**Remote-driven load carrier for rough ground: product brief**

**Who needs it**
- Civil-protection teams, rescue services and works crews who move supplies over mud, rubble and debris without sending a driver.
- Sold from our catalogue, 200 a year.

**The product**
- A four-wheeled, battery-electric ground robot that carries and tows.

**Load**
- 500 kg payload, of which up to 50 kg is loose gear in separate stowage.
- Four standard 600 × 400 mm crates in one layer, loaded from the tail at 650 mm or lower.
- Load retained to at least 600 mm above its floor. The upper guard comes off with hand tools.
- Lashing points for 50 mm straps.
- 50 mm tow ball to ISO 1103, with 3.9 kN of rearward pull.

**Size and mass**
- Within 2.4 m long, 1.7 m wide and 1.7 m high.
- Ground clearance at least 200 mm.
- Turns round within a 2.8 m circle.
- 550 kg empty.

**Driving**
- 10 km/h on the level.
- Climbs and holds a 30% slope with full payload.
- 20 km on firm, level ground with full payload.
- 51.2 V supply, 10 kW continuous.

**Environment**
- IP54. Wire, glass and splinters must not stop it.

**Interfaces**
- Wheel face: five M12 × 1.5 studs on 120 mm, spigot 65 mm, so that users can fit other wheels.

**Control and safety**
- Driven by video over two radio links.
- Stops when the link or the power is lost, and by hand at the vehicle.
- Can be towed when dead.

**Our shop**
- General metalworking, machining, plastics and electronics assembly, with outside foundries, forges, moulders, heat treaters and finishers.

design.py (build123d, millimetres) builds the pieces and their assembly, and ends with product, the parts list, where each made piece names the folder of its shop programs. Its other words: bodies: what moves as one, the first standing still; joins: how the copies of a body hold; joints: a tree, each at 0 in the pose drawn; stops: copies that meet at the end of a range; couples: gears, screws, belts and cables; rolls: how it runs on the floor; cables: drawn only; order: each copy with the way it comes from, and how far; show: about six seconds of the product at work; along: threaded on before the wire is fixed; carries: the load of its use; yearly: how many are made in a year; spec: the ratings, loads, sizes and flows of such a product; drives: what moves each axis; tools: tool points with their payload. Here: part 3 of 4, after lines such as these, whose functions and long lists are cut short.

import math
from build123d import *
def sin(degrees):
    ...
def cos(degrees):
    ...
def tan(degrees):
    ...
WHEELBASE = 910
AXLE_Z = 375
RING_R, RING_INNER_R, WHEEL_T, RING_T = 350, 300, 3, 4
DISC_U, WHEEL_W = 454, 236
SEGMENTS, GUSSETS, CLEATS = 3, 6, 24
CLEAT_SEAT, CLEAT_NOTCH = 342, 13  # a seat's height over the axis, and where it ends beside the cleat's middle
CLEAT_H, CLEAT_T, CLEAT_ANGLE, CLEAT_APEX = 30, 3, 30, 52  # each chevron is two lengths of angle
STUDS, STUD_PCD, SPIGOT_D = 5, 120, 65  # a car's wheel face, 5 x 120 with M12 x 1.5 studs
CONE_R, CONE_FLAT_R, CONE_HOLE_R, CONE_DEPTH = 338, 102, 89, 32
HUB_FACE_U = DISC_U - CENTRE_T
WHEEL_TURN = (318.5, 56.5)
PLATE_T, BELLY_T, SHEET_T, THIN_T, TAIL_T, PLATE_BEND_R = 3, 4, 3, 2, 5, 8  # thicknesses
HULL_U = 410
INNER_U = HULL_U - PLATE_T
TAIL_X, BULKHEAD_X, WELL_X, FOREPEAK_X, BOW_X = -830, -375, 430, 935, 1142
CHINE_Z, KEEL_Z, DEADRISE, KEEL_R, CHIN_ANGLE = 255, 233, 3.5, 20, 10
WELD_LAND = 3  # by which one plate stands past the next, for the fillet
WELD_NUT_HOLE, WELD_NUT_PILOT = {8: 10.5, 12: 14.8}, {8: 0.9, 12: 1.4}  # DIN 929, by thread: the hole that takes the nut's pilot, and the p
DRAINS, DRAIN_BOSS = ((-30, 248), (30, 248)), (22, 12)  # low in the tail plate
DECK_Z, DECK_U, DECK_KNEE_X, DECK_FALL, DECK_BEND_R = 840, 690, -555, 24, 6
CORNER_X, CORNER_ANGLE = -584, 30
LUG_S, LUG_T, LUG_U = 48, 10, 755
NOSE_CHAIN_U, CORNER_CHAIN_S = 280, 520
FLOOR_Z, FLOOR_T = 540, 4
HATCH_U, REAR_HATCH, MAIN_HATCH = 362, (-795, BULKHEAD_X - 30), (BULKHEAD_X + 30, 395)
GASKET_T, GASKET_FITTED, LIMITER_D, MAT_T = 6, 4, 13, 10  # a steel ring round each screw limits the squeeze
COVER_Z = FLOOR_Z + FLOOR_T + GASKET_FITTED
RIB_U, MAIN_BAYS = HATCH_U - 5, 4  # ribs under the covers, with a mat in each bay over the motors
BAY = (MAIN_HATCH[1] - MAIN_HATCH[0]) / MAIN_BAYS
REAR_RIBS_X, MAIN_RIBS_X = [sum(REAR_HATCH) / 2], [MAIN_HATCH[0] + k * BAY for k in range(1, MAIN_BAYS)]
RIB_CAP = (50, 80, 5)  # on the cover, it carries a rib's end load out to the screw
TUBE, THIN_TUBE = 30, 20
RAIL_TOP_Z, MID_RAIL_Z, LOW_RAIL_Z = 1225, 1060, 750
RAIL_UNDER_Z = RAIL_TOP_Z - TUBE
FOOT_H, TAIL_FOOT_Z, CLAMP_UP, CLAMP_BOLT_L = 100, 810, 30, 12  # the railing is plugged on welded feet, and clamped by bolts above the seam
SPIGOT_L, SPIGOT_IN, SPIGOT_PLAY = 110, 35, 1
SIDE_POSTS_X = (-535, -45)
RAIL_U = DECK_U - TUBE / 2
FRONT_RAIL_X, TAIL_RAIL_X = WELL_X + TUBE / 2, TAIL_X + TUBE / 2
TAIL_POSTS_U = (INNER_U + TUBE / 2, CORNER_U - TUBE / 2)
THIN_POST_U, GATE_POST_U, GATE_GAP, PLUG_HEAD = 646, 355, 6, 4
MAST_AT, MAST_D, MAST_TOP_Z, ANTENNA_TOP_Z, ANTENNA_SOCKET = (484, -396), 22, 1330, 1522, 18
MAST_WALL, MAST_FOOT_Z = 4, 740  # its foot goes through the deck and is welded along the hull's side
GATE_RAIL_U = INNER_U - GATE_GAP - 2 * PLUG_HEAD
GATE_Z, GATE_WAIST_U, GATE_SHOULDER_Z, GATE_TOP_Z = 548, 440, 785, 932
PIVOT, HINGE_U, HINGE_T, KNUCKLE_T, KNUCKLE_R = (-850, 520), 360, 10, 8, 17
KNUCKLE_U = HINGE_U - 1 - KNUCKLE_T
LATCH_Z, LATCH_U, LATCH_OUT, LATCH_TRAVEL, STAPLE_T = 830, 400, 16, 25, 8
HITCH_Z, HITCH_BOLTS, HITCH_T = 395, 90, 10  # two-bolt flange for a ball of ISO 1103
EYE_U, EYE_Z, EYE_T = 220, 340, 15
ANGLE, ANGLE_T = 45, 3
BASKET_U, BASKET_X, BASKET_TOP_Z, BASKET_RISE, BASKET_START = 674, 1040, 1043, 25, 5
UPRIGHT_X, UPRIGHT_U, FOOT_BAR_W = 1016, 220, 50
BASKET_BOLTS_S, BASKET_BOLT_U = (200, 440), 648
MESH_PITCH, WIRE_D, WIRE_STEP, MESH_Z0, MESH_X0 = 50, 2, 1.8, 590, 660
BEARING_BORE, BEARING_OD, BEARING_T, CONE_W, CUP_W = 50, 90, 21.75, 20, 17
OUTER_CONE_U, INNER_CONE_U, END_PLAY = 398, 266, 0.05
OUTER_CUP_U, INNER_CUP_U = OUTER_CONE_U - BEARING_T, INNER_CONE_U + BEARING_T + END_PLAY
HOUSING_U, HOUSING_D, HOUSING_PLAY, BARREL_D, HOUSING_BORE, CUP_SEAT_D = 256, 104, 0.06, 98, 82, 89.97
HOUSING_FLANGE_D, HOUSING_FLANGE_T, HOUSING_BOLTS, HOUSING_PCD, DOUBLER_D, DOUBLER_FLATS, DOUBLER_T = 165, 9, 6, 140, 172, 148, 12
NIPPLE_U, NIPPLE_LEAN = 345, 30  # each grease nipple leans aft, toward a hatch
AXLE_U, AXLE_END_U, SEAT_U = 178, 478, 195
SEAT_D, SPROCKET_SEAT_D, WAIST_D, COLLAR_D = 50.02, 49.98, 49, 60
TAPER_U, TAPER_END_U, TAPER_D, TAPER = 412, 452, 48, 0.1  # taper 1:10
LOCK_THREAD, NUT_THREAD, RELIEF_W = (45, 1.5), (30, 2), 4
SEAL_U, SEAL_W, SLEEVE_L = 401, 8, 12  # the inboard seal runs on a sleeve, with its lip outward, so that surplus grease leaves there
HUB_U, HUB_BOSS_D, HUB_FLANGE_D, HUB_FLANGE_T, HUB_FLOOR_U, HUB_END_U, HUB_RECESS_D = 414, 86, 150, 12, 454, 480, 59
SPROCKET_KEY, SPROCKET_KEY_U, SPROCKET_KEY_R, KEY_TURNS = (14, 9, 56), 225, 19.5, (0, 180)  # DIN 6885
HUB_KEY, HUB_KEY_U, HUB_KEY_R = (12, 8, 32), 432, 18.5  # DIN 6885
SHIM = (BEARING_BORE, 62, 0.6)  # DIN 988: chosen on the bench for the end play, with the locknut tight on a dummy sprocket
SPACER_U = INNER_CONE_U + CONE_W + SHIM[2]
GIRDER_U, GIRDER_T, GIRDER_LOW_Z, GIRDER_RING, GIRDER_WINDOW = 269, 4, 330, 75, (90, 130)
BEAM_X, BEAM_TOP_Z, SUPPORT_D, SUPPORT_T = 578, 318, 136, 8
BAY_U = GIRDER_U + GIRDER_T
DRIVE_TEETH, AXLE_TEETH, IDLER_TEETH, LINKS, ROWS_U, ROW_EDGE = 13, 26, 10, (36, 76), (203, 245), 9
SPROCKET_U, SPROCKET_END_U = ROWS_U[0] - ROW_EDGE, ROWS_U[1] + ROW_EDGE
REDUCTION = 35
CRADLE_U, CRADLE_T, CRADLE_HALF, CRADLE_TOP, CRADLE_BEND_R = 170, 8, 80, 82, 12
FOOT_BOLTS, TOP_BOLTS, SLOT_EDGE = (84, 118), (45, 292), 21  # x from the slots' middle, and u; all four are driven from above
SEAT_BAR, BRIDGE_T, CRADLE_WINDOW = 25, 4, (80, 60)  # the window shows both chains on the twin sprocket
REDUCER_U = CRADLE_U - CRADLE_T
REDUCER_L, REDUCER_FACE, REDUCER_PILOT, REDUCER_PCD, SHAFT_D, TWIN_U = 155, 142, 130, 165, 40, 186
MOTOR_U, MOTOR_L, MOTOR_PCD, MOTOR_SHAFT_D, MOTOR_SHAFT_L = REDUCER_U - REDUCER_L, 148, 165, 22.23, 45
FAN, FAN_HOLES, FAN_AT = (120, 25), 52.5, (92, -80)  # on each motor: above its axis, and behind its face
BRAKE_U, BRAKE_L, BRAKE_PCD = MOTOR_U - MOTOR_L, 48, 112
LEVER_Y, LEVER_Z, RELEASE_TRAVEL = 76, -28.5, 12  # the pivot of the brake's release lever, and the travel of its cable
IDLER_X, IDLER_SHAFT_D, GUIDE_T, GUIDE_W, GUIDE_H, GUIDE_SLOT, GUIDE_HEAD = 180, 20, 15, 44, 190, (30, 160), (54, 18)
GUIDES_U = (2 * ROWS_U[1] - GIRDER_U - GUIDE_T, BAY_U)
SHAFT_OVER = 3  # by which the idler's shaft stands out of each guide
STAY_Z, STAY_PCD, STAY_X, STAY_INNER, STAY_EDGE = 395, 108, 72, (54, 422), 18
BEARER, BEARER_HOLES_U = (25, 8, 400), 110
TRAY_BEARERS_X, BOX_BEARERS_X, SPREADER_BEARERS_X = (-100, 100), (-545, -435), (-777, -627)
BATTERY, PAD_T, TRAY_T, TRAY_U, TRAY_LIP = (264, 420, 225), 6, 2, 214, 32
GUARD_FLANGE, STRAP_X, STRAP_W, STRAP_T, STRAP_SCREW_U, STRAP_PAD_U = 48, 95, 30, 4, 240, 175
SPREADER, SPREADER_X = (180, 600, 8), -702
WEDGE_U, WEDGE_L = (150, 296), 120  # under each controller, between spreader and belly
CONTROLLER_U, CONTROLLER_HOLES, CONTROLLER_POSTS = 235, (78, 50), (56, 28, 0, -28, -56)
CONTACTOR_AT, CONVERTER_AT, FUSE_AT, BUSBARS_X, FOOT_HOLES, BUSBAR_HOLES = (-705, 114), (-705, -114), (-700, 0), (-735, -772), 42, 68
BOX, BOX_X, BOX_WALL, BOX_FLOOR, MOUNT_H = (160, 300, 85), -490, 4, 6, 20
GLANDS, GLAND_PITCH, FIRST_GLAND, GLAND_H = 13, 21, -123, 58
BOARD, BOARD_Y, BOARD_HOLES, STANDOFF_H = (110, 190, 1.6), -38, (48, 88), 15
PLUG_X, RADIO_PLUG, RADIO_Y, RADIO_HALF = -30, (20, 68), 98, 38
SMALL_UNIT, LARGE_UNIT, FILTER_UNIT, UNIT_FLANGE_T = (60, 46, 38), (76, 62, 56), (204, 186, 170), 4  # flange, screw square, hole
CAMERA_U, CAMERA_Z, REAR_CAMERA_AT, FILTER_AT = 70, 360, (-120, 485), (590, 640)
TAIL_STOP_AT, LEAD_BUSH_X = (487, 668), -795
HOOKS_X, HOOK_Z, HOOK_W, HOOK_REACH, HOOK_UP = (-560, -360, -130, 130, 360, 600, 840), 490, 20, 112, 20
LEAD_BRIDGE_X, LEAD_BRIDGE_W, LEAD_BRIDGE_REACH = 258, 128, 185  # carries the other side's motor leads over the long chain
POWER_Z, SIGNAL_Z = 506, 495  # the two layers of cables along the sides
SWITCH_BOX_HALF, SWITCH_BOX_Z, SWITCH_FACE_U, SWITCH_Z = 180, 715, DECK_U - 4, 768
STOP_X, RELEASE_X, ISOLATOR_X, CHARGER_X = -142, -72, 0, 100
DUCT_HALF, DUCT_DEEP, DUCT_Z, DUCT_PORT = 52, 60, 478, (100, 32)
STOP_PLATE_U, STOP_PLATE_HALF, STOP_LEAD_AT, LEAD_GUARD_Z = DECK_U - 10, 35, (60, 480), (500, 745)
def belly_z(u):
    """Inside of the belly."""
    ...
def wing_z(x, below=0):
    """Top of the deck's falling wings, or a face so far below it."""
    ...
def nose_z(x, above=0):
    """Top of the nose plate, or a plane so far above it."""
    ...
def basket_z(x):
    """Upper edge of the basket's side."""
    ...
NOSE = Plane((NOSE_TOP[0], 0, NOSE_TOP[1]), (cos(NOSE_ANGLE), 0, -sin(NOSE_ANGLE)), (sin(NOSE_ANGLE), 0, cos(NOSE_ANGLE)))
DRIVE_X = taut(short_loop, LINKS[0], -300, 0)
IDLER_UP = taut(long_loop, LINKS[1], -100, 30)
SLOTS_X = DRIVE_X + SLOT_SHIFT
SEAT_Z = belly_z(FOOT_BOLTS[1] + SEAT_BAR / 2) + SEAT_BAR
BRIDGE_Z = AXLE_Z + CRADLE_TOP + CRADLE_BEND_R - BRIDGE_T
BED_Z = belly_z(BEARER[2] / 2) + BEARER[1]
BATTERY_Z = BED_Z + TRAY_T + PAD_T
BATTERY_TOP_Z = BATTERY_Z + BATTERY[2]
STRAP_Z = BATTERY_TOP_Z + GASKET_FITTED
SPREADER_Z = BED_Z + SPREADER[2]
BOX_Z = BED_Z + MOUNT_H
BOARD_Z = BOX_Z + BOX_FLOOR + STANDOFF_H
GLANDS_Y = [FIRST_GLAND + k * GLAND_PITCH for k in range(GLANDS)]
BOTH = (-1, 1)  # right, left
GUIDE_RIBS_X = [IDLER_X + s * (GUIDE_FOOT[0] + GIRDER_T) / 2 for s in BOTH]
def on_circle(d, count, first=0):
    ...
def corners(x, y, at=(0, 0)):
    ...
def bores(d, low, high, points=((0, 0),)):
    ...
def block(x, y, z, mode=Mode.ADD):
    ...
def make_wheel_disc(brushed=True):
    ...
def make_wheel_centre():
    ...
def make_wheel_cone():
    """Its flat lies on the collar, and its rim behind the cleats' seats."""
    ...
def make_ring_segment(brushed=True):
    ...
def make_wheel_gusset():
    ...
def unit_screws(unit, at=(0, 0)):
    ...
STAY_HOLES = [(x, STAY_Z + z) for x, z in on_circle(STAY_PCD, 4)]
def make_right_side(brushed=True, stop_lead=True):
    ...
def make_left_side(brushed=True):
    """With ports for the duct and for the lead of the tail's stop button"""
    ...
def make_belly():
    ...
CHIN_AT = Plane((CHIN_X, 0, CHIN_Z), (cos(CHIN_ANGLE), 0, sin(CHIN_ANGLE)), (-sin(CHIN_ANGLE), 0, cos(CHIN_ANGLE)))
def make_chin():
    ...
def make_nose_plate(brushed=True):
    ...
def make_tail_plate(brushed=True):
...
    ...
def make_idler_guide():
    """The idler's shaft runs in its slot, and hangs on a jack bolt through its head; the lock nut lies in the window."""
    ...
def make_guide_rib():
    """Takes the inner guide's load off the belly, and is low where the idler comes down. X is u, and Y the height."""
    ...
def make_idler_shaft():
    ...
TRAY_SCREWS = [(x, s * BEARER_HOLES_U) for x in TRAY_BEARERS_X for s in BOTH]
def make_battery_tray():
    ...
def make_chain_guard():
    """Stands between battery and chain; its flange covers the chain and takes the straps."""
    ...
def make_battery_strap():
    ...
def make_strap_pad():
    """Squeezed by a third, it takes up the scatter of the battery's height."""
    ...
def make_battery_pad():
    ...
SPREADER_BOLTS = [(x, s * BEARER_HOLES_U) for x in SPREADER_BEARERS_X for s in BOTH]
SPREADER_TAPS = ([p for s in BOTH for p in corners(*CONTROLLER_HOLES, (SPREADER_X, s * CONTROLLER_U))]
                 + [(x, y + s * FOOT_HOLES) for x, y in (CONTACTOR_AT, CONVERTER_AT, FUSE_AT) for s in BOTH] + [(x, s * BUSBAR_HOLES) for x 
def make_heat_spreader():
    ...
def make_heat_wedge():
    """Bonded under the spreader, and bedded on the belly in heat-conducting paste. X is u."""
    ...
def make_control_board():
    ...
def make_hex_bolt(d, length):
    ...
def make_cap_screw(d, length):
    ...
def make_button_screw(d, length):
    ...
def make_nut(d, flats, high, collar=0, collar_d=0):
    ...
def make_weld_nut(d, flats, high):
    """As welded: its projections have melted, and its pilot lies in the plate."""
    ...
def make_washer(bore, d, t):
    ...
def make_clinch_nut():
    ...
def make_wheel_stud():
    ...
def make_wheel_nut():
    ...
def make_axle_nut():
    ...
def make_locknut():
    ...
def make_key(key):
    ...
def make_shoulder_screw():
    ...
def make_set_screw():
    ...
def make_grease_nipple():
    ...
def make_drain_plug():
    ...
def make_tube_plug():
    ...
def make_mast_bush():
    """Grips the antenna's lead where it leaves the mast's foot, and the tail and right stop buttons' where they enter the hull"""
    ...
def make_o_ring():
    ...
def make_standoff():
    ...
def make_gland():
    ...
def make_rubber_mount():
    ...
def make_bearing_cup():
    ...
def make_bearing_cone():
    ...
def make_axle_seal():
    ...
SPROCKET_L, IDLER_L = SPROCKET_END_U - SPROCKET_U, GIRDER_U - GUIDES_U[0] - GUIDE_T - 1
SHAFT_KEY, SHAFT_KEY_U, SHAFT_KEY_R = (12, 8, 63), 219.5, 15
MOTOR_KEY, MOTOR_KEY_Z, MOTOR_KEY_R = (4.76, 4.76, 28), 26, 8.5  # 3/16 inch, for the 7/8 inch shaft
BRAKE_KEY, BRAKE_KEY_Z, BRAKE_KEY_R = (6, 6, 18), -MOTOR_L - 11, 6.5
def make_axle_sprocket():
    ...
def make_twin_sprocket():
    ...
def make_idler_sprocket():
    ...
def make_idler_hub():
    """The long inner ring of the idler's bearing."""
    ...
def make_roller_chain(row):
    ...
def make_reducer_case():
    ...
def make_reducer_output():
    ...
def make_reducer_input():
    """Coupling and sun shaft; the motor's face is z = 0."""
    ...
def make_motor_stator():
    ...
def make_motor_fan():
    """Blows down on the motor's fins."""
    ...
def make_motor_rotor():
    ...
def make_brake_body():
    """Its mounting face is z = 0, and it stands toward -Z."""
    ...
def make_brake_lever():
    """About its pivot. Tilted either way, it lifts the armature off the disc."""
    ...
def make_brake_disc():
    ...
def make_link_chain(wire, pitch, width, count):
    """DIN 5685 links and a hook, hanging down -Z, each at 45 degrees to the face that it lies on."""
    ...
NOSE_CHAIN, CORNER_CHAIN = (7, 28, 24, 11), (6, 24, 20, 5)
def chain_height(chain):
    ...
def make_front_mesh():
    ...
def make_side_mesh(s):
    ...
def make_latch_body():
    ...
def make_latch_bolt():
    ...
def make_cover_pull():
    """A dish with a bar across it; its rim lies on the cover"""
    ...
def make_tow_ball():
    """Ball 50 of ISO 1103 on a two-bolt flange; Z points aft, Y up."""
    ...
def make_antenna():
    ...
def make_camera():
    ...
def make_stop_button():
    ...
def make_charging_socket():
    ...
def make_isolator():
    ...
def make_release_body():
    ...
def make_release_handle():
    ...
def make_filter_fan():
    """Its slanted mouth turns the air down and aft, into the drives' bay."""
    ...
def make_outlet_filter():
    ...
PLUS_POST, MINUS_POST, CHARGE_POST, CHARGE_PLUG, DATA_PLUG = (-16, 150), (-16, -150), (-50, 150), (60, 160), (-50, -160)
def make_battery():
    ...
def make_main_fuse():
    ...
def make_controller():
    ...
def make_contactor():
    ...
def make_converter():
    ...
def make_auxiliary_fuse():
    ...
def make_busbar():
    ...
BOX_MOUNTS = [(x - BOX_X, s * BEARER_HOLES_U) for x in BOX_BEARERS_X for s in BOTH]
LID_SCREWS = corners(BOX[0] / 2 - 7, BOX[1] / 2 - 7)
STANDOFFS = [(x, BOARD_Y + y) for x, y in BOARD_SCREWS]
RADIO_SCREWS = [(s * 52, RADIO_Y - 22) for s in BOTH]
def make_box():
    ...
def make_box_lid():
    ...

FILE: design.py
def make_radio():
    with BuildPart() as radio:
        block((-45, 45), (-RADIO_HALF, RADIO_HALF), (0, 64))
        block((-58, 58), (-29, -15), (0, 3))
        bores(4.5, 0, 3, [(x, y - RADIO_Y) for x, y in RADIO_SCREWS])
    return radio.part


# ---- Where the copies stand

X, Y, Z = Vector(1, 0, 0), Vector(0, 1, 0), Vector(0, 0, 1)
FLIP = Rot(180, 0, 0)


def facing(origin, z, x=None):
    return Location(Plane(origin, x, z) if x is not None else Plane(origin, z_dir=z))


def lengthwise(s, u, t, x=0, z=0):
    """An upright plate drawn in (x, z), from u to u + t on side s."""
    return facing((x, u + t if s > 0 else -u, z), -Y, X)


def crosswise(x, t=0, s=1, u=0, z=0):
    """An upright plate drawn in (y, z), from x to x + t; on side s its drawing runs outboard from u."""
    return facing((x if s > 0 else x + t, s * u, z), X * s, Y * s)


def spots(at, points, z=0, turn=Location()):
    return [at * Pos(x, y, z) * turn for x, y in points]


def keyed(r, z):
    """A key on the floor of its keyway."""
    return Pos(r, 0, z) * Rot(0, 90, 0)


def handed(hand, low, t):
    return Pos(0, 0, low) if hand > 0 else Pos(0, 0, low + t) * FLIP


HERE = Location()
SIDES = [Rot(0, 0, turn) * facing((0, 0, AXLE_Z), -Y, X) for turn in (0, 180)]  # right, left: z is u
WHEELS = ["right rear wheel", "right front wheel", "left front wheel", "left rear wheel"]
HOUSINGS = [side * Pos(way * WHEELBASE / 2, 0) for side in SIDES for way in (-1, 1)]
AXLES = [at * Rot(0, 0, WHEEL_TURN[k % 2]) for k, at in enumerate(HOUSINGS)]
HANDS = (-1, -1, 1, 1)  # the chevrons point forward on top of every wheel
DRIVES = [side * Pos(DRIVE_X, 0) for side in SIDES]
NIPPLES = [at * Rot(0, 0, 90 - hand * NIPPLE_LEAN) for at, hand in zip(HOUSINGS, HANDS)]
MID_U = DISC_U + WHEEL_W / 2
CLEAT_ANGLES = [(k + 0.5) * 360 / CLEATS - 180 / SEGMENTS for k in range(CLEATS)]
CHEVRONS = [at * Rot(0, 0, a) * facing((CLEAT_SEAT, 0, MID_U), X, Y * hand) for at, hand in zip(AXLES, HANDS) for a in CLEAT_ANGLES]  # the apex is on +X
BELLY_AT = facing((TAIL_X + TAIL_T, 0, KEEL_Z + BELLY_T + KEEL_R), Z, -Y) * Rot(0, DEADRISE, 0) * Pos(0, 0, -BELLY_T - KEEL_R)
NOSE_AT = Location(NOSE)
TOP_Z = RAIL_TOP_Z - TUBE / 2
GROUND = [side * Pos(0, -AXLE_Z) for side in SIDES]  # as SIDES, with y from the ground
IDLERS = [side * Pos(IDLER_X, IDLER_UP) for side in SIDES]
GUIDES = [at * Pos(IDLER_X, belly_z(u + GUIDE_T), u) for at in GROUND for u in GUIDES_U]
JACKS = [at * facing((0, GUIDE_H, GUIDE_T / 2), Y, X) for at in GUIDES]
FOOT_SPOTS = [at * facing((SLOTS_X + s * x, z, u), Y) for at in GROUND for (x, u), z in ((FOOT_BOLTS, SEAT_Z), (TOP_BOLTS, BRIDGE_Z + BRIDGE_T)) for s in BOTH]
FANS = [at * facing((0, FAN_AT[0], MOTOR_U + FAN_AT[1]), Y, X) for at in DRIVES]
SIDE_SEAMS = [Pos(x, s * RAIL_U, DECK_Z + FOOT_H) for s in BOTH for x in SIDE_POSTS_X]
FRONT_SEAMS = [Pos(FRONT_RAIL_X, k * RAIL_U, DECK_Z + TUBE + FOOT_H) for k in (-1, 0, 1)]
TAIL_SEAMS = [Pos(TAIL_RAIL_X, s * u, TAIL_FOOT_Z) for s in BOTH for u in TAIL_POSTS_U]
THIN_SEAMS = [Pos(FRONT_RAIL_X, s * THIN_POST_U, DECK_Z + TUBE + FOOT_H) for s in BOTH]
CLAMPS = [at * facing((tube / 2, 0, CLAMP_UP), X, Z) for seams, tube in ((SIDE_SEAMS + TAIL_SEAMS, TUBE), (THIN_SEAMS, THIN_TUBE)) for at in seams]
SPIGOT = Pos(-SPIGOT_PLAY / 2, 0, -SPIGOT_IN)  # against the wall that the clamp bolt draws onto it
COVER_SPOTS = [Pos(x, y, COVER_Z + SHEET_T + RIB_CAP[2] * ((x, y) in RIB_SCREWS)) for x, y in REAR_SCREWS + MAIN_SCREWS]
DRAINS_AT = [facing((TAIL_X, y, z), -X) for y, z in DRAINS]
at_switch = lambda x: facing((x, SWITCH_FACE_U, SWITCH_Z), Y, -X)
at_tail = lambda y, z: facing((TAIL_X, y, z), -X, -Y)
UNITS = {
    "Camera": (SMALL_UNIT, [*[facing((BOW_X, s * CAMERA_U, CAMERA_Z), X, Y) for s in BOTH], at_tail(*REAR_CAMERA_AT)]),
    "Stop button": (SMALL_UNIT, [at_switch(STOP_X), at_tail(*TAIL_STOP_AT), facing((0, -STOP_PLATE_U - PLATE_T, SWITCH_Z), -Y, X)]),
    "Isolator": (LARGE_UNIT, [at_switch(ISOLATOR_X)]),
    "Charging socket": (SMALL_UNIT, [at_switch(CHARGER_X)]),
    "Release body": (SMALL_UNIT, [at_switch(RELEASE_X)]),
    "Filter fan": (FILTER_UNIT, [facing((FILTER_AT[0], -HULL_U, FILTER_AT[1]), -Y, X)]),
    "Outlet filter": (FILTER_UNIT, [facing((FILTER_AT[0], HULL_U, FILTER_AT[1]), Y, -X)]),
}
BOX_AT = Pos(BOX_X, 0, BOX_Z)
BRACE_WAY = Vector(cos(BASKET_RISE), 0, sin(BASKET_RISE))
BRACE_DOWN = Vector(sin(BASKET_RISE), 0, -cos(BASKET_RISE))
BASKET_BOLTS = [(x, s * BASKET_BOLT_U) for s in BOTH for x in BASKET_BOLTS_S]
HITCH_AT = facing((TAIL_X, 0, HITCH_Z), -X, -Y)
HITCH_HOLES = [(0, s * HITCH_BOLTS / 2) for s in BOTH]
GATE_X = TAIL_X - SHEET_T
CORNER_CHAIN_X = NOSE.from_local_coords((CORNER_CHAIN_S, 0, -PLATE_T / 2)).X
corner_way = lambda s: Vector(-cos(CORNER_ANGLE), -s * sin(CORNER_ANGLE), 0)
corner_in = lambda s: Vector(sin(CORNER_ANGLE), -s * cos(CORNER_ANGLE), 0)

AT = {
    "Belly": [BELLY_AT],
    "Right side": [lengthwise(-1, INNER_U, PLATE_T)],
    "Left side": [lengthwise(1, INNER_U, PLATE_T)],
    "Tail plate": [crosswise(TAIL_X)],
    "Chin": [Location(CHIN_AT)],
    "Nose plate": [NOSE_AT * Pos(0, 0, -PLATE_T)],
    "Mid bulkhead": [crosswise(BULKHEAD_X - SHEET_T / 2)],
    "Nose bulkhead": [crosswise(FOREPEAK_X)],
    "Well wall": [crosswise(WELL_X)],
    "Floor frame": [Pos(0, 0, FLOOR_Z)],
    "Deck": [Pos(0, 0, DECK_Z - SHEET_T)],
    "Side strip": [lengthwise(s, DECK_U, PLATE_T) for s in BOTH],
    "Deck bracket": [crosswise(-PLATE_T / 2, PLATE_T, -1, HULL_U, DECK_Z - SHEET_T)],
    "Stop plate": [lengthwise(-1, STOP_PLATE_U, PLATE_T, 0, DECK_Z - SHEET_T)],
    "Lead guard": [Pos(STOP_LEAD_AT[0], -HULL_U - TUBE / 2, LEAD_GUARD_Z[0])],
    "Switch box": [Pos(0, HULL_U, SWITCH_BOX_Z)],
    "Cable duct": [facing((0, HULL_U + DUCT_DEEP, SWITCH_BOX_Z), -Y, -X)],
    "Nose bracket": [crosswise(FOREPEAK_X, PLATE_T, s, HULL_U, nose_z(FOREPEAK_X + PLATE_T, -PLATE_T)) for s in BOTH],
    "Nose lug": [NOSE_AT * crosswise(LUG_S, LUG_T, s, DECK_U) for s in BOTH],
    "Nose chain": [NOSE_AT * facing((NOSE_CHAIN[0], s * NOSE_CHAIN_U, chain_height(NOSE_CHAIN)), -X, Y) for s in BOTH],
    "Hitch doubler": [crosswise(TAIL_X + TAIL_T, z=HITCH_Z)],
    "Tow eye": [lengthwise(s, EYE_U - EYE_T / 2, EYE_T, TAIL_X, EYE_Z) for s in BOTH],
    "Tow ball": [HITCH_AT],
    "Hitch bolt": spots(HITCH_AT, HITCH_HOLES, 16),
    "Hitch seal": spots(HITCH_AT, HITCH_HOLES, -TAIL_T - HITCH_T, FLIP),
    "Hitch nut": spots(HITCH_AT, HITCH_HOLES, -TAIL_T - HITCH_T - 1.5, FLIP),
    "Axle doubler": [at * Pos(0, 0, INNER_U - DOUBLER_T) for at in HOUSINGS],
    "Cradle": [at * Pos(0, 0, CRADLE_U) * Rot(0, 180, 0) for at in DRIVES],
    "Cradle seat": [at * facing((SLOTS_X - FOOT_BOLTS[0] - SEAT_BAR / 2, SEAT_Z - SEAT_BAR / 2, FOOT_BOLTS[1]), X, Z) for at in GROUND],
    "Cradle bridge": [at * facing((SLOTS_X, BRIDGE_Z, 0), Y, Z) for at in GROUND],
    "Bridge nut": [at * facing((SLOTS_X + s * TOP_BOLTS[0], BRIDGE_Z, TOP_BOLTS[1]), -Y, X) for at in GROUND for s in BOTH],
    "Girder": [at * Pos(0, 0, GIRDER_U) for at in GROUND],
    "Support ring": [at * Pos(0, 0, BAY_U) for at in HOUSINGS],
    "Cross beam": [crosswise(-BEAM_X - GIRDER_T), crosswise(BEAM_X)],
    "Floor ledger": [facing((TAIL_X + TAIL_T, s * (INNER_U - THIN_TUBE / 2), FLOOR_Z - THIN_TUBE / 2), X, Y) for s in BOTH],
    "Bearer": [facing((x, -BEARER[2] / 2, BED_Z - BEARER[1] / 2), Y, X) for x in TRAY_BEARERS_X + BOX_BEARERS_X + SPREADER_BEARERS_X],
    "Cable hook": [facing((x, s * INNER_U, HOOK_Z), Z, -Y * s) for s in BOTH for x in HOOKS_X],
    "Lead bridge": [at * facing((LEAD_BRIDGE_X, HOOK_Z, INNER_U), Y, -Z) for at in GROUND],
    "Weld nut": spots(HERE, REAR_SCREWS + MAIN_SCREWS, FLOOR_Z, FLIP) + spots(NOSE_AT, BASKET_BOLTS, ANGLE_T),
    "Drain boss": DRAINS_AT,
    "Drain seal": [at * Pos(0, 0, DRAIN_BOSS[1]) for at in DRAINS_AT],
    "Drain plug": [at * Pos(0, 0, DRAIN_BOSS[1] + 1.5) for at in DRAINS_AT],
    "Rear gasket": [Pos(0, 0, COVER_Z - (GASKET_T + GASKET_FITTED) / 2)],
    "Main gasket": [Pos(0, 0, COVER_Z - (GASKET_T + GASKET_FITTED) / 2)],
    "Rear cover": [Pos(0, 0, COVER_Z)],
    "Main cover": [Pos(0, 0, COVER_Z)],
    "Cover rib": [facing((x, -RIB_U, COVER_Z - TUBE / 2), Y, X) for x in REAR_RIBS_X + MAIN_RIBS_X],
    "Rib cap": [Pos(x, y, COVER_Z + SHEET_T) * Rot(0, 0, 180 * (y < 0)) for x, y in RIB_SCREWS],
    "Cover pull": spots(HERE, PULLS, COVER_Z + SHEET_T),
    "Insulation mat": [Pos(MAIN_HATCH[0] + (k + 0.5) * BAY, 0, COVER_Z - MAT_T) for k in range(MAIN_BAYS)],
    "Limiter ring": spots(HERE, REAR_SCREWS + MAIN_SCREWS, COVER_Z - GASKET_FITTED),
    "Cover seal": COVER_SPOTS,
    "Cover screw": [at * Pos(0, 0, 1) for at in COVER_SPOTS],

    "Side rail": [facing((WELL_X, s * RAIL_U, TOP_Z), -X, -Y * s) for s in BOTH],
    "Corner rail": [facing((RAIL_BEND_X, s * RAIL_U, TOP_Z), corner_way(s), corner_in(s)) for s in BOTH],
    "Tail rail": [facing((TAIL_RAIL_X, s * RAIL_CORNER_U, TOP_Z), -Y * s, X) for s in BOTH],
    "Cross rail": [facing((FRONT_RAIL_X, -DECK_U, z), Y, X) for z in (DECK_Z + TUBE / 2, TOP_Z)],
    "Post": [Pos(TAIL_RAIL_X, k * GATE_POST_U, DECK_Z) for k in (-1, 0, 1)],
    "Side post": SIDE_SEAMS,
    "Front post": FRONT_SEAMS,
    "Tail post": TAIL_SEAMS,
    "Thin post": THIN_SEAMS,
    "Post foot": [at * Pos(0, 0, -FOOT_H) for at in SIDE_SEAMS + FRONT_SEAMS],
    "Tail foot": [at * Pos(0, 0, wing_z(TAIL_RAIL_X) - TAIL_FOOT_Z) for at in TAIL_SEAMS],
    "Thin foot": [at * Pos(0, 0, -FOOT_H) for at in THIN_SEAMS],
    "Post spigot": [at * SPIGOT for at in SIDE_SEAMS + FRONT_SEAMS + TAIL_SEAMS],
    "Thin spigot": [at * SPIGOT for at in THIN_SEAMS],
    "Clamp nut": CLAMPS,
    "Clamp bolt": [at * Pos(0, 0, CLAMP_BOLT_L - SQUARE["wall"] - SPIGOT_PLAY) for at in CLAMPS],
    "Side bar": [facing((x + TUBE / 2, s * RAIL_U, MID_RAIL_Z), X, Y) for s in BOTH for x in SIDE_POSTS_X],
    "Corner bar": [facing((SIDE_POSTS_X[0] - TUBE / 2, s * (RAIL_U + 1), MID_RAIL_Z), corner_way(s), -corner_in(s)) for s in BOTH],
    "Tail bar": [facing((TAIL_RAIL_X, s * (TAIL_POSTS_U[0] + TUBE / 2), z), Y * s, X) for s in BOTH for z in (LOW_RAIL_Z, MID_RAIL_Z)],
    "Front bar": [facing((FRONT_RAIL_X, s * TUBE / 2, MID_RAIL_Z), Y * s, X) for s in BOTH],
    "Rail gusset": [lengthwise(s, RAIL_U - SHEET_T / 2, SHEET_T, WELL_X, RAIL_UNDER_Z) for s in BOTH],
    "Tube plug": [facing((x, s * u, TOP_Z), Y * s * way, X) for x, u, way in ((FRONT_RAIL_X, DECK_U, 1), (TAIL_RAIL_X, INNER_U, -1), (TAIL_RAIL_X, GATE_RAIL_U, 1)) for s in BOTH],
    "Mast": [Pos(*MAST_AT, MAST_FOOT_Z)],
    "Mast bush": [Pos(*MAST_AT, MAST_FOOT_Z)],
    "Antenna": [Pos(*MAST_AT, MAST_TOP_Z)],
    "Antenna screw": [facing((MAST_AT[0], MAST_AT[1] + MAST_D / 2 + 5, MAST_TOP_Z - ANTENNA_SOCKET / 2), Y)],

    "Gate plate": [crosswise(GATE_X)],
    "Gate rail": [facing((TAIL_RAIL_X, -GATE_RAIL_U, TOP_Z), Y, X)],
    "Gate sill": [facing((GATE_X - THIN_TUBE / 2, -KNUCKLE_U, GATE_Z + THIN_TUBE / 2 + WELD_LAND), Y, X)],
    "Gate bar": [facing((TAIL_RAIL_X, s * TUBE / 2, MID_RAIL_Z), Y * s, X) for s in BOTH],
    "Hinge lug": [lengthwise(s, HINGE_U, HINGE_T, *PIVOT) for s in BOTH],
    "Gate knuckle": [lengthwise(s, KNUCKLE_U, KNUCKLE_T, *PIVOT) for s in BOTH],
    "Hinge screw": [facing((PIVOT[0], s * HINGE_U, PIVOT[1]), -Y * s) for s in BOTH],
    "Hinge nut": [facing((PIVOT[0], s * (HINGE_U + HINGE_T), PIVOT[1]), Y * s) for s in BOTH],
    "Staple": [lengthwise(s, TAIL_POSTS_U[0] - STAPLE_T / 2, STAPLE_T, TAIL_X, LATCH_Z) for s in BOTH],
    "Latch body": [facing((GATE_X, s * LATCH_U, LATCH_Z), -X, Y * s) for s in BOTH],
    "Latch bolt": [facing((GATE_X - LATCH_OUT, s * LATCH_U, LATCH_Z), X * s, Y * s) for s in BOTH],

    "Right runner": [NOSE_AT * facing((BASKET_END, -BASKET_U, 0), -X, Z)],
    "Left runner": [NOSE_AT * facing((BASKET_START, BASKET_U, 0), X, Z)],
    "Right brace": [facing((BRACE_X, ANGLE_T - BASKET_U, basket_z(BRACE_X)), BRACE_WAY, BRACE_DOWN)],
    "Left brace": [facing((BASKET_X, BASKET_U - ANGLE_T, BASKET_TOP_Z), -BRACE_WAY, BRACE_DOWN)],
    "Right basket post": [facing((BASKET_X, -BASKET_POST_U, nose_z(BASKET_X, ANGLE_T) + BASKET_POST_L), -Z, -X)],
    "Left basket post": [facing((BASKET_X, BASKET_POST_U, nose_z(BASKET_X, ANGLE_T)), Z, -X)],
    "Basket beam": [facing((BASKET_X, BASKET_POST_U - ANGLE, BASKET_BEAM_Z), -Y, -X)],
    "Basket upright": [Pos(UPRIGHT_X, s * UPRIGHT_U, nose_z(UPRIGHT_X, ANGLE_T)) for s in BOTH],
    "Foot bar": [NOSE_AT * facing((BASKET_END - 1 - FOOT_BAR_W / 2, ANGLE - BASKET_U, ANGLE_T / 2), Y, X)],
    "Front mesh": [Pos(BASKET_X - ANGLE_T - WIRE_D / 2, 0, 0)],
    "Right mesh": [Pos(0, ANGLE_T + WIRE_D / 2 - BASKET_POST_U, 0)],
    "Left mesh": [Pos(0, BASKET_POST_U - ANGLE_T - WIRE_D / 2, 0)],
    "Corner chain": [Pos(CORNER_CHAIN_X, s * (BASKET_U + chain_height(CORNER_CHAIN)), nose_z(CORNER_CHAIN_X, ANGLE)) for s in BOTH],
    "Basket bolt": spots(NOSE_AT, BASKET_BOLTS, -PLATE_T, FLIP),

    "Wheel disc": [at * handed(hand, DISC_U, WHEEL_T) for at, hand in zip(AXLES, HANDS)],
    "Wheel centre": [at * Pos(0, 0, HUB_FACE_U) for at in AXLES],
    "Wheel collar": [at * Pos(0, 0, DISC_U - CONE_DEPTH) for at in AXLES],
    "Wheel cone": [at * Pos(0, 0, DISC_U - CONE_DEPTH - THIN_T) for at in AXLES],
    "Ring segment": [at * Rot(0, 0, 360 * k / SEGMENTS) * handed(way * hand, u, RING_T) for at, hand in zip(AXLES, HANDS)
                     for way, u in ((-1, MID_U - RING_T / 2), (1, DISC_U + WHEEL_W - RING_T)) for k in range(SEGMENTS)],
    "Wheel gusset": [at * Rot(0, 0, 360 * k / GUSSETS) * facing((0, RING_T / 2, DISC_U + WHEEL_T), -Y, X) for at in AXLES for k in range(GUSSETS)],
    "Left cleat": [at * Pos(CLEAT_APEX, 0) * Rot(0, 0, CLEAT_ANGLE) * facing((0, 0, 0), Y, -X) for at in CHEVRONS],
    "Right cleat": [at * Pos(CLEAT_APEX - WHEEL_W / 2 * tan(CLEAT_ANGLE), -WHEEL_W / 2) * Rot(0, 0, -CLEAT_ANGLE) * facing((0, 0, 0), Y, -X) for at in CHEVRONS],
    "Wheel stud": [p for at in AXLES for p in spots(at, on_circle(STUD_PCD, STUDS), HUB_BACK_U, FLIP)],
    "Wheel nut": [p for at in AXLES for p in spots(at, on_circle(STUD_PCD, STUDS), DISC_U + WHEEL_T)],
    "Hub": [at * Pos(0, 0, HUB_FACE_U) for at in AXLES],
    "Hub key": [at * keyed(HUB_KEY_R, HUB_KEY_U) for at in AXLES],
    "Axle nut": [at * Pos(0, 0, HUB_FLOOR_U) for at in AXLES],
    "Axle": [at * Pos(0, 0, AXLE_U) for at in AXLES],
    "Housing": [at * Pos(0, 0, HULL_U) for at in NIPPLES],
    "Grease nipple": [at * facing((BARREL_D / 2, 0, NIPPLE_U), X) for at in NIPPLES],
    "Housing ring": [at * Pos(0, 0, HULL_U - PLATE_T / 2) for at in HOUSINGS],
    "Housing bolt": [p for at in HOUSINGS for p in spots(at, on_circle(HOUSING_PCD, HOUSING_BOLTS), HOUSING_END_U)],
    "Bearing cup": [at * place for at in HOUSINGS for place in (Pos(0, 0, OUTER_CUP_U), Pos(0, 0, INNER_CUP_U) * FLIP)],
    "Bearing cone": [at * place for at in AXLES for place in (Pos(0, 0, OUTER_CUP_U), Pos(0, 0, INNER_CONE_U + BEARING_T) * FLIP)],
    "Bearing shim": [at * Pos(0, 0, INNER_CONE_U + CONE_W) for at in AXLES],
    "Bearing spacer": [at * Pos(0, 0, SPACER_U) for at in AXLES],
    "Axle seal": [at * handed(-1, u, SEAL_W) for at in HOUSINGS for u in (SEAL_U, HOUSING_U + 1)],
    "Seal sleeve": [at * Pos(0, 0, SPROCKET_END_U) for at in AXLES],
    "Axle sprocket": [at * handed(1 - 2 * (k % 2), SPROCKET_U, SPROCKET_L) for k, at in enumerate(AXLES)],
    "Sprocket key": [at * Rot(0, 0, turn) * keyed(SPROCKET_KEY_R, SPROCKET_KEY_U) for at in AXLES for turn in KEY_TURNS],
    "Locknut": [at * Pos(0, 0, SPROCKET_U) * FLIP for at in AXLES],

    "Reducer case": [at * Pos(0, 0, REDUCER_U) for at in DRIVES],
    "Reducer output": [at * Pos(0, 0, REDUCER_U) for at in DRIVES],
    "Reducer input": [at * Pos(0, 0, MOTOR_U) for at in DRIVES],
    "Motor stator": [at * Pos(0, 0, MOTOR_U) for at in DRIVES],
    "Motor rotor": [at * Pos(0, 0, MOTOR_U) for at in DRIVES],
    "Motor key": [at * keyed(MOTOR_KEY_R, MOTOR_U + MOTOR_KEY_Z) for at in DRIVES],
    "Motor screw": [p for at in DRIVES for p in spots(at, on_circle(MOTOR_PCD, 4), MOTOR_U + 12)],
    "Motor fan": FANS,
    "Fan screw": [p for at in FANS for p in spots(at, corners(FAN_HOLES, FAN_HOLES), FAN[1])],
    "Brake body": [at * Pos(0, 0, BRAKE_U) for at in DRIVES],
    "Brake disc": [at * Pos(0, 0, BRAKE_U) for at in DRIVES],
    "Brake lever": [at * Pos(0, LEVER_Y, BRAKE_U + LEVER_Z) for at in DRIVES],
    "Brake key": [at * keyed(BRAKE_KEY_R, MOTOR_U + BRAKE_KEY_Z) for at in DRIVES],
    "Brake screw": [p for at in DRIVES for p in spots(at, on_circle(BRAKE_PCD, 3, 30), BRAKE_U - BRAKE_L, FLIP)],
    "Cradle bolt": [p for at in DRIVES for p in spots(at, on_circle(REDUCER_PCD, 4, 45), CRADLE_U + 2.5)],
    "Cradle washer": [p for at in DRIVES for p in spots(at, on_circle(REDUCER_PCD, 4, 45), CRADLE_U)],
    "Twin sprocket": [at * Pos(0, 0, TWIN_U) for at in DRIVES],
    "Shaft key": [at * keyed(SHAFT_KEY_R, SHAFT_KEY_U) for at in DRIVES],
    "Shaft washer": [at * Pos(0, 0, SPROCKET_END_U) for at in DRIVES],
    "Shaft bolt": [at * Pos(0, 0, SPROCKET_END_U + 4) for at in DRIVES],
    "Foot washer": [at * Pos(0, 0, CRADLE_T) for at in FOOT_SPOTS],
    "Foot bolt": [at * Pos(0, 0, CRADLE_T + 2.5) for at in FOOT_SPOTS],
    "Short chain": [at * Pos(0, 0, ROWS_U[0]) for at in SIDES],
    "Long chain": [at * Pos(0, 0, ROWS_U[1]) for at in SIDES],
    "Idler guide": GUIDES,
    "Guide rib": [at * facing((x + GIRDER_T / 2, 0, 0), -X, Z) for at in GROUND for x in GUIDE_RIBS_X],
    "Idler shaft": [at * Pos(0, 0, GUIDES_U[0] - SHAFT_OVER) for at in IDLERS],
    "Idler hub": [at * Pos(0, 0, ROWS_U[1]) for at in IDLERS],
    "Idler sprocket": [at * Pos(0, 0, ROWS_U[1]) for at in IDLERS],
    "Jack bolt": JACKS,
    "Jack nut": [at * Pos(0, 0, -GUIDE_HEAD[1]) * FLIP for at in JACKS],
    "Girder stay": [at * facing((STAY_X + SHEET_T, 0, 0), -X, Z) for at in GROUND],
    "Stay seal": [p for at in GROUND for p in spots(at, STAY_HOLES, HULL_U)],
    "Stay bolt": [p for at in GROUND for p in (*spots(at, STAY_HOLES, HULL_U + 1.5), at * Pos(*STAY_INNER, GIRDER_U) * FLIP)],
    "Stay nut": [p for at in GROUND for p in (*spots(at, STAY_HOLES, INNER_U - SHEET_T, FLIP), at * Pos(*STAY_INNER, BAY_U + SHEET_T))],

    "Battery tray": [Pos(0, 0, BED_Z)],
    "Tray screw": spots(HERE, TRAY_SCREWS, BED_Z + TRAY_T),
    "Chain guard": [Rot(0, 0, turn) * lengthwise(-1, TRAY_U, TRAY_T, 0, BED_Z) for turn in (0, 180)],
    "Clinch nut": [Pos(i * STRAP_X, s * STRAP_SCREW_U, STRAP_Z - TRAY_T) * FLIP for s in BOTH for i in BOTH],
    "Strap screw": spots(HERE, corners(STRAP_X, STRAP_SCREW_U), STRAP_Z + STRAP_T),
    "Battery pad": [Pos(0, 0, BED_Z + TRAY_T)],
    "Battery": [Pos(0, 0, BATTERY_Z)],
    "Battery strap": [Pos(s * STRAP_X, 0, STRAP_Z) for s in BOTH],
    "Strap pad": spots(HERE, corners(STRAP_X, STRAP_PAD_U), STRAP_Z - GASKET_T),
    "Main fuse": [Pos(*PLUS_POST, BATTERY_TOP_Z)],
    "Charge fuse": [Pos(*CHARGE_POST, BATTERY_TOP_Z)],

    "Heat spreader": [Pos(SPREADER_X, 0, BED_Z)],
    "Heat wedge": [crosswise(SPREADER_X - WEDGE_L / 2, WEDGE_L, s, 0, BED_Z) for s in BOTH],
    "Spreader bolt": spots(HERE, SPREADER_BOLTS, SPREADER_Z),
    "Motor controller": [Pos(SPREADER_X, s * CONTROLLER_U, SPREADER_Z) * Rot(0, 0, 90 - 90 * s) for s in BOTH],
    "Contactor": [Pos(*CONTACTOR_AT, SPREADER_Z)],
    "Converter": [Pos(*CONVERTER_AT, SPREADER_Z)],
    "Auxiliary fuse": [Pos(*FUSE_AT, SPREADER_Z)],
    "Busbar": [Pos(x, 0, SPREADER_Z) for x in BUSBARS_X],
    "Spreader screw": spots(HERE, SPREADER_TAPS, SPREADER_Z + 5),
    "Rubber mount": spots(BOX_AT, BOX_MOUNTS, -MOUNT_H),
    "Electronics box": [BOX_AT],
    "Box screw": spots(BOX_AT, BOX_MOUNTS, BOX_FLOOR),
    "Box lid": [BOX_AT * Pos(0, 0, BOX[2])],
    "Lid screw": spots(BOX_AT, LID_SCREWS, BOX[2] + BOX_WALL),
    "Gland": [BOX_AT * facing((-BOX[0] / 2, y, GLAND_H), -X, Z) for y in GLANDS_Y],
    "Standoff": spots(BOX_AT, STANDOFFS, BOX_FLOOR),
    "Control board": [Pos(BOX_X, BOARD_Y, BOARD_Z)],
    "Board screw": spots(BOX_AT, STANDOFFS, BOX_FLOOR + STANDOFF_H + BOARD[2]),
    "Radio": [BOX_AT * Pos(0, RADIO_Y, BOX_FLOOR)],
    **{name: places for name, (_, places) in UNITS.items()},
    "Release handle": UNITS["Release body"][1],
    "Lead bush": [facing((LEAD_BUSH_X, HULL_U, SIGNAL_Z), -Y), facing((STOP_LEAD_AT[0], -HULL_U, STOP_LEAD_AT[1]), Y)],
    "Unit screw": [p for unit, places in UNITS.values() for at in places for p in spots(at, unit_screws(unit), UNIT_FLANGE_T)] + spots(BOX_AT, RADIO_SCREWS, BOX_FLOOR + 3),
}


def copies(piece, name):
    return [at * piece for at in AT[name]]


if __name__ == "__main__":
    assembly = Compound(children=[
        *copies(make_belly(), "Belly"),  # Belly
        *copies(make_right_side(), "Right side"),  # Right side
        *copies(make_left_side(), "Left side"),  # Left side
        *copies(make_tail_plate(), "Tail plate"),  # Tail plate
        *copies(make_chin(), "Chin"),  # Chin
        *copies(make_nose_plate(), "Nose plate"),  # Nose plate
        *copies(make_mid_bulkhead(), "Mid bulkhead"),  # Mid bulkhead
        *copies(make_nose_bulkhead(), "Nose bulkhead"),  # Nose bulkhead
        *copies(make_well_wall(), "Well wall"),  # Well wall
        *copies(make_floor_frame(), "Floor frame"),  # Floor frame
        *copies(make_deck(), "Deck"),  # Deck
        *copies(make_side_strip(), "Side strip"),  # Side strip
        *copies(make_deck_bracket(), "Deck bracket"),  # Deck bracket
        *copies(make_stop_plate(), "Stop plate"),  # Stop plate
        *copies(make_lead_guard(), "Lead guard"),  # Lead guard
        *copies(make_switch_box(), "Switch box"),  # Switch box
        *copies(make_cable_duct(), "Cable duct"),  # Cable duct
        *copies(make_nose_bracket(), "Nose bracket"),  # Nose bracket
        *copies(make_nose_lug(), "Nose lug"),  # Nose lug
        *copies(make_link_chain(*NOSE_CHAIN), "Nose chain"),  # Nose chain
        *copies(make_hitch_doubler(), "Hitch doubler"),  # Hitch doubler
        *copies(make_tow_eye(), "Tow eye"),  # Tow eye
        *copies(make_tow_ball(), "Tow ball"),  # Tow ball
        *copies(make_hex_bolt(16, 55), "Hitch bolt"),  # Hitch bolt
        *copies(make_washer(16.7, 24, 1.5), "Hitch seal"),  # Hitch seal
        *copies(make_nut(16, 24, 14.8, 4.8, 22.6), "Hitch nut"),  # Hitch nut
        *copies(make_axle_doubler(), "Axle doubler"),  # Axle doubler
        *copies(make_cradle(), "Cradle"),  # Cradle
        *copies(make_cradle_seat(), "Cradle seat"),  # Cradle seat
        *copies(make_cradle_bridge(), "Cradle bridge"),  # Cradle bridge
        *copies(make_weld_nut(12, 19, 10), "Bridge nut"),  # Bridge nut
        *copies(make_girder(), "Girder"),  # Girder
        *copies(make_support_ring(), "Support ring"),  # Support ring
        *copies(make_cross_beam(), "Cross beam"),  # Cross beam
        *copies(make_floor_ledger(), "Floor ledger"),  # Floor ledger
        *copies(make_bearer(), "Bearer"),  # Bearer
        *copies(make_cable_hook(), "Cable hook"),  # Cable hook
        *copies(make_lead_bridge(), "Lead bridge"),  # Lead bridge
        *copies(make_weld_nut(8, 14, 6.5), "Weld nut"),  # Weld nut
        *copies(make_washer(12, *DRAIN_BOSS), "Drain boss"),  # Drain boss
        *copies(make_washer(12.7, 18, 1.5), "Drain seal"),  # Drain seal
        *copies(make_drain_plug(), "Drain plug"),  # Drain plug
        *copies(make_rear_gasket(), "Rear gasket"),  # Rear gasket
        *copies(make_main_gasket(), "Main gasket"),  # Main gasket
        *copies(make_rear_cover(), "Rear cover"),  # Rear cover
        *copies(make_main_cover(), "Main cover"),  # Main cover
        *copies(make_cover_rib(), "Cover rib"),  # Cover rib
        *copies(make_rib_cap(), "Rib cap"),  # Rib cap
        *copies(make_cover_pull(), "Cover pull"),  # Cover pull
        *copies(make_insulation_mat(), "Insulation mat"),  # Insulation mat
        *copies(make_washer(8.4, LIMITER_D, GASKET_FITTED), "Limiter ring"),  # Limiter ring
        *copies(make_washer(8.7, 14, 1), "Cover seal"),  # Cover seal
        *copies(make_button_screw(8, 25), "Cover screw"),  # Cover screw
        *copies(make_side_rail(), "Side rail"),  # Side rail
        *copies(make_corner_rail(), "Corner rail"),  # Corner rail
        *copies(make_tail_rail(), "Tail rail"),  # Tail rail
        *copies(make_cross_rail(), "Cross rail"),  # Cross rail
        *copies(make_post(), "Post"),  # Post
        *copies(make_side_post(), "Side post"),  # Side post
        *copies(make_front_post(), "Front post"),  # Front post
        *copies(make_tail_post(), "Tail post"),  # Tail post
        *copies(make_thin_post(), "Thin post"),  # Thin post
        *copies(make_post_foot(), "Post foot"),  # Post foot
        *copies(make_tail_foot(), "Tail foot"),  # Tail foot
        *copies(make_thin_foot(), "Thin foot"),  # Thin foot
        *copies(make_post_spigot(), "Post spigot"),  # Post spigot
        *copies(make_thin_spigot(), "Thin spigot"),  # Thin spigot
        *copies(make_weld_nut(8, 14, 6.5), "Clamp nut"),  # Clamp nut
        *copies(make_hex_bolt(8, CLAMP_BOLT_L), "Clamp bolt"),  # Clamp bolt
        *copies(make_side_bar(), "Side bar"),  # Side bar
        *copies(make_corner_bar(), "Corner bar"),  # Corner bar
        *copies(make_tail_bar(), "Tail bar"),  # Tail bar
        *copies(make_front_bar(), "Front bar"),  # Front bar
        *copies(make_rail_gusset(), "Rail gusset"),  # Rail gusset
        *copies(make_tube_plug(), "Tube plug"),  # Tube plug
        *copies(make_mast(), "Mast"),  # Mast
        *copies(make_mast_bush(), "Mast bush"),  # Mast bush
        *copies(make_antenna(), "Antenna"),  # Antenna
        *copies(make_set_screw(), "Antenna screw"),  # Antenna screw
        *copies(make_gate_plate(), "Gate plate"),  # Gate plate
        *copies(make_gate_rail(), "Gate rail"),  # Gate rail
        *copies(make_gate_sill(), "Gate sill"),  # Gate sill
        *copies(make_gate_bar(), "Gate bar"),  # Gate bar
        *copies(make_hinge_lug(), "Hinge lug"),  # Hinge lug
        *copies(make_gate_knuckle(), "Gate knuckle"),  # Gate knuckle
        *copies(make_shoulder_screw(), "Hinge screw"),  # Hinge screw
        *copies(make_nut(10, 16, 5), "Hinge nut"),  # Hinge nut
        *copies(make_staple(), "Staple"),  # Staple
        *copies(make_latch_body(), "Latch body"),  # Latch body
        *copies(make_latch_bolt(), "Latch bolt"),  # Latch bolt
        *copies(make_right_runner(), "Right runner"),  # Right runner
        *copies(make_left_runner(), "Left runner"),  # Left runner
        *copies(make_right_brace(), "Right brace"),  # Right brace
        *copies(make_left_brace(), "Left brace"),  # Left brace
        *copies(make_right_basket_post(), "Right basket post"),  # Right basket post
        *copies(make_left_basket_post(), "Left basket post"),  # Left basket post
        *copies(make_basket_beam(), "Basket beam"),  # Basket beam
        *copies(make_basket_upright(), "Basket upright"),  # Basket upright
        *copies(make_foot_bar(), "Foot bar"),  # Foot bar
        *copies(make_front_mesh(), "Front mesh"),  # Front mesh
        *copies(make_side_mesh(-1), "Right mesh"),  # Right mesh
        *copies(make_side_mesh(1), "Left mesh"),  # Left mesh
        *copies(make_link_chain(*CORNER_CHAIN), "Corner chain"),  # Corner chain
        *copies(make_hex_bolt(8, 16), "Basket bolt"),  # Basket bolt
        *copies(make_wheel_disc(), "Wheel disc"),  # Wheel disc
        *copies(make_wheel_centre(), "Wheel centre"),  # Wheel centre
        *copies(make_wheel_collar(), "Wheel collar"),  # Wheel collar
        *copies(make_wheel_cone(), "Wheel cone"),  # Wheel cone
        *copies(make_ring_segment(), "Ring segment"),  # Ring segment
        *copies(make_wheel_gusset(), "Wheel gusset"),  # Wheel gusset
        *copies(make_left_cleat(), "Left cleat"),  # Left cleat
        *copies(make_right_cleat(), "Right cleat"),  # Right cleat
        *copies(make_wheel_stud(), "Wheel stud"),  # Wheel stud
        *copies(make_wheel_nut(), "Wheel nut"),  # Wheel nut
        *copies(make_hub(), "Hub"),  # Hub
        *copies(make_key(HUB_KEY), "Hub key"),  # Hub key
        *copies(make_axle_nut(), "Axle nut"),  # Axle nut
        *copies(make_axle(), "Axle"),  # Axle
        *copies(make_housing(), "Housing"),  # Housing
        *copies(make_grease_nipple(), "Grease nipple"),  # Grease nipple
        *copies(make_o_ring(), "Housing ring"),  # Housing ring
        *copies(make_hex_bolt(12, 25), "Housing bolt"),  # Housing bolt
        *copies(make_bearing_cup(), "Bearing cup"),  # Bearing cup
        *copies(make_bearing_cone(), "Bearing cone"),  # Bearing cone
        *copies(make_washer(*SHIM), "Bearing shim"),  # Bearing shim
        *copies(make_bearing_spacer(), "Bearing spacer"),  # Bearing spacer
        *copies(make_axle_seal(), "Axle seal"),  # Axle seal
        *copies(make_washer(BEARING_BORE, COLLAR_D, SLEEVE_L), "Seal sleeve"),  # Seal sleeve
        *copies(make_axle_sprocket(), "Axle sprocket"),  # Axle sprocket
        *copies(make_key(SPROCKET_KEY), "Sprocket key"),  # Sprocket key
        *copies(make_locknut(), "Locknut"),  # Locknut
        *copies(make_reducer_case(), "Reducer case"),  # Reducer case
        *copies(make_reducer_output(), "Reducer output"),  # Reducer output
        *copies(make_reducer_input(), "Reducer input"),  # Reducer input
        *copies(make_motor_stator(), "Motor stator"),  # Motor stator
        *copies(make_motor_rotor(), "Motor rotor"),  # Motor rotor
        *copies(make_key(MOTOR_KEY), "Motor key"),  # Motor key
        *copies(make_cap_screw(10, 25), "Motor screw"),  # Motor screw
        *copies(make_motor_fan(), "Motor fan"),  # Motor fan
        *copies(make_cap_screw(4, 35), "Fan screw"),  # Fan screw
        *copies(make_brake_body(), "Brake body"),  # Brake body
        *copies(make_brake_disc(), "Brake disc"),  # Brake disc
        *copies(make_brake_lever(), "Brake lever"),  # Brake lever
        *copies(make_key(BRAKE_KEY), "Brake key"),  # Brake key
        *copies(make_cap_screw(6, 60), "Brake screw"),  # Brake screw
        *copies(make_hex_bolt(12, 25), "Cradle bolt"),  # Cradle bolt
        *copies(make_washer(13, 24, 2.5), "Cradle washer"),  # Cradle washer
        *copies(make_twin_sprocket(), "Twin sprocket"),  # Twin sprocket
        *copies(make_key(SHAFT_KEY), "Shaft key"),  # Shaft key
        *copies(make_washer(13, 54, 4), "Shaft washer"),  # Shaft washer
        *copies(make_hex_bolt(12, 25), "Shaft bolt"),  # Shaft bolt
        *copies(make_washer(13, 24, 2.5), "Foot washer"),  # Foot washer
        *copies(make_cap_screw(12, 30), "Foot bolt"),  # Foot bolt
        *copies(make_roller_chain(0), "Short chain"),  # Short chain
        *copies(make_roller_chain(1), "Long chain"),  # Long chain
        *copies(make_idler_guide(), "Idler guide"),  # Idler guide
        *copies(make_guide_rib(), "Guide rib"),  # Guide rib
        *copies(make_idler_shaft(), "Idler shaft"),  # Idler shaft
        *copies(make_idler_hub(), "Idler hub"),  # Idler hub
        *copies(make_idler_sprocket(), "Idler sprocket"),  # Idler sprocket
        *copies(make_hex_bolt(8, 150), "Jack bolt"),  # Jack bolt
        *copies(make_nut(8, 13, 6.8), "Jack nut"),  # Jack nut
        *copies(make_girder_stay(), "Girder stay"),  # Girder stay
        *copies(make_washer(10.7, 16, 1.5), "Stay seal"),  # Stay seal
        *copies(make_hex_bolt(10, 25), "Stay bolt"),  # Stay bolt
        *copies(make_nut(10, 16, 8.4, 3, 15), "Stay nut"),  # Stay nut
        *copies(make_battery_tray(), "Battery tray"),  # Battery tray
        *copies(make_button_screw(8, 12), "Tray screw"),  # Tray screw
        *copies(make_chain_guard(), "Chain guard"),  # Chain guard
        *copies(make_clinch_nut(), "Clinch nut"),  # Clinch nut
        *copies(make_button_screw(6, 12), "Strap screw"),  # Strap screw
        *copies(make_battery_pad(), "Battery pad"),  # Battery pad
        *copies(make_battery(), "Battery"),  # Battery
        *copies(make_battery_strap(), "Battery strap"),  # Battery strap
        *copies(make_strap_pad(), "Strap pad"),  # Strap pad
        *copies(make_main_fuse(), "Main fuse"),  # Main fuse
        *copies(make_main_fuse(), "Charge fuse"),  # Charge fuse
        *copies(make_heat_spreader(), "Heat spreader"),  # Heat spreader
        *copies(make_heat_wedge(), "Heat wedge"),  # Heat wedge
        *copies(make_hex_bolt(8, 16), "Spreader bolt"),  # Spreader bolt
        *copies(make_controller(), "Motor controller"),  # Motor controller
        *copies(make_contactor(), "Contactor"),  # Contactor
        *copies(make_converter(), "Converter"),  # Converter
        *copies(make_auxiliary_fuse(), "Auxiliary fuse"),  # Auxiliary fuse
        *copies(make_busbar(), "Busbar"),  # Busbar
        *copies(make_cap_screw(5, 12), "Spreader screw"),  # Spreader screw
        *copies(make_rubber_mount(), "Rubber mount"),  # Rubber mount
        *copies(make_box(), "Electronics box"),  # Electronics box
        *copies(make_button_screw(8, 14), "Box screw"),  # Box screw
        *copies(make_box_lid(), "Box lid"),  # Box lid
        *copies(make_cap_screw(4, 12), "Lid screw"),  # Lid screw
        *copies(make_gland(), "Gland"),  # Gland
        *copies(make_standoff(), "Standoff"),  # Standoff
        *copies(make_control_board(), "Control board"),  # Control board
        *copies(make_cap_screw(3, 6), "Board screw"),  # Board screw
        *copies(make_radio(), "Radio"),  # Radio
        *copies(make_camera(), "Camera"),  # Camera
        *copies(make_stop_button(), "Stop button"),  # Stop button
        *copies(make_isolator(), "Isolator"),  # Isolator
        *copies(make_charging_socket(), "Charging socket"),  # Charging socket
        *copies(make_release_body(), "Release body"),  # Release body
        *copies(make_release_handle(), "Release handle"),  # Release handle
        *copies(make_filter_fan(), "Filter fan"),  # Filter fan
        *copies(make_outlet_filter(), "Outlet filter"),  # Outlet filter
        *copies(make_mast_bush(), "Lead bush"),  # Lead bush
        *copies(make_button_screw(4, 8), "Unit screw"),  # Unit screw
    ])


# ---- Pieces

GREEN, DARK = "#343f36 paint", "#1f2a23 paint"
S355, S235 = "structural steel S355", "mild steel S235"


def thread(male, d, pitch, start, end):
    return {"male": male, "d": d, "pitch": pitch, "from": list(start), "to": list(end)}


def tapped(d, pitch, points, top, bottom):
    return [thread(False, d, pitch, (x, y, top), (x, y, bottom)) for x, y in points]


def made(name, material, finish, **more):
    return {name: {"folder": name.lower().replace(" ", "_"), "material": material, "finish": finish, **more}}


def bought(name, material, finish, grams, **more):
    return {"bought": name, "material": material, "finish": finish, "grams": grams, **more}


def key_piece(key):
    return bought("parallel key DIN6885 A %g x %g x %g, steel C45" % key, "steel C45", "bright steel", round(key[0] * key[1] * key[2] * 0.0074))


MIDDLE = [(0, 0)]
WELD_NUT = bought("hexagon weld nut DIN929 M8", "mild steel", "steel", 6, threads=tapped(8, 1.25, MIDDLE, -WELD_NUT_PILOT[8], 6.5))
CABLE_BUSH = bought("split cable bush 14 x 5, EPDM", "rubber", "black rubber", 3)
BEARING = "taper roller bearing 30210, 50 x 90 x 21.75"
REDUCER = f"planetary reducer {REDUCTION}:1, size {REDUCER_FACE}, 450 N m rated, 900 N m peak, 18 kN across the shaft"
MOTOR = "fan-cooled permanent-magnet motor 48 V, 150 A rated, 300 A peak, 0.09 N m/A, 5000 rpm, with Hall sensors and thermistor"
IDLER = f"idler sprocket 16B-1, {IDLER_TEETH} teeth, hardened, on a sealed needle bearing, bore {IDLER_SHAFT_D}"
RELEASE = "flange-mounted twist-lock pull handle for two Bowden cables, with gasket, IP67, travel 12, with an NC contact 24 V 6 A that the pull opens"
BRAKE = "spring-applied brake 20 N m, 24 V 30 W, bore 20, with hand release"
LATCH = "weld-on spring bolt latch, bolt 12, travel 25, with a hold-open notch"
ENCLOSURE = "die-cast enclosure 300 x 160 x 89 with sealed lid, IP66, drilled to order"
PIECES = {}
for name in ("Belly", "Right side", "Left side", "Tail plate", "Chin", "Mid bulkhead", "Nose bulkhead", "Hitch doubler", "Tow eye", "Axle doubler", "Hinge lug", "Deck bracket", "Stop plate", "Wheel disc", "Wheel centre", "Wheel collar", "Wheel cone"):
    PIECES |= made(name, S355, DARK)
for name in ("Nose plate", "Well wall", "Floor frame", "Deck", "Side strip", "Nose bracket", "Nose lug", "Rear cover", "Main cover", "Rib cap", "Gate plate", "Gate knuckle", "Staple", "Rail gusset", "Ring segment", "Wheel gusset"):
    PIECES |= made(name, S355, GREEN)
for name in ("Girder", "Support ring", "Cross beam", "Cradle seat", "Cradle bridge", "Idler guide", "Mast", "Gate sill", "Cover rib"):
    PIECES |= made(name, S355, GREEN)
for name in ("Cradle", "Girder stay", "Battery strap"):
    PIECES |= made(name, S355, "zinc steel")
for name in ("Lead guard", "Switch box", "Cable duct"):
    PIECES |= made(name, S235, DARK)
for name in ("Rear gasket", "Main gasket", "Strap pad"):
    PIECES |= made(name, "foam", "black rubber")
PIECES |= made("Battery pad", "rubber EPDM", "black rubber") | made("Bearing spacer", S355, "steel")
PIECES |= made("Idler shaft", "steel C45", "zinc steel") | made("Insulation mat", "foam", "grey foam")
PIECES |= made("Heat spreader", "aluminium 6061-T6", "aluminium") | made("Heat wedge", "aluminium 6061-T6", "aluminium")
for name in [*(key.replace("_", " ").capitalize() for key in LENGTHS), "Cable hook", "Lead bridge", "Battery tray", "Chain guard"]:
    if name not in PIECES:
        PIECES |= made(name, S235, GREEN)
PIECES |= made("Control board", "FR4", "green") | made("Hub", "ductile iron", "zinc steel") | made("Housing", "ductile iron", DARK)
PIECES |= made("Axle", "alloy steel 42CrMo4", "steel", threads=[thread(True, *LOCK_THREAD, (0, 0, 0), (0, 0, SEAT_U - RELIEF_W - AXLE_U)),
                                                                 thread(True, *NUT_THREAD, (0, 0, AXLE_END_U - AXLE_U), (0, 0, TAPER_END_U + RELIEF_W - AXLE_U))])
PIECES |= made("Guide rib", S355, GREEN)
PIECES |= {
    "Nose chain": bought("link chain DIN5685-A 7 x 28, 10 links and a hook", "mild steel", DARK, 300),
    "Corner chain": bought("link chain DIN5685-A 6 x 24, 4 links and a hook", "mild steel", GREEN, 85),
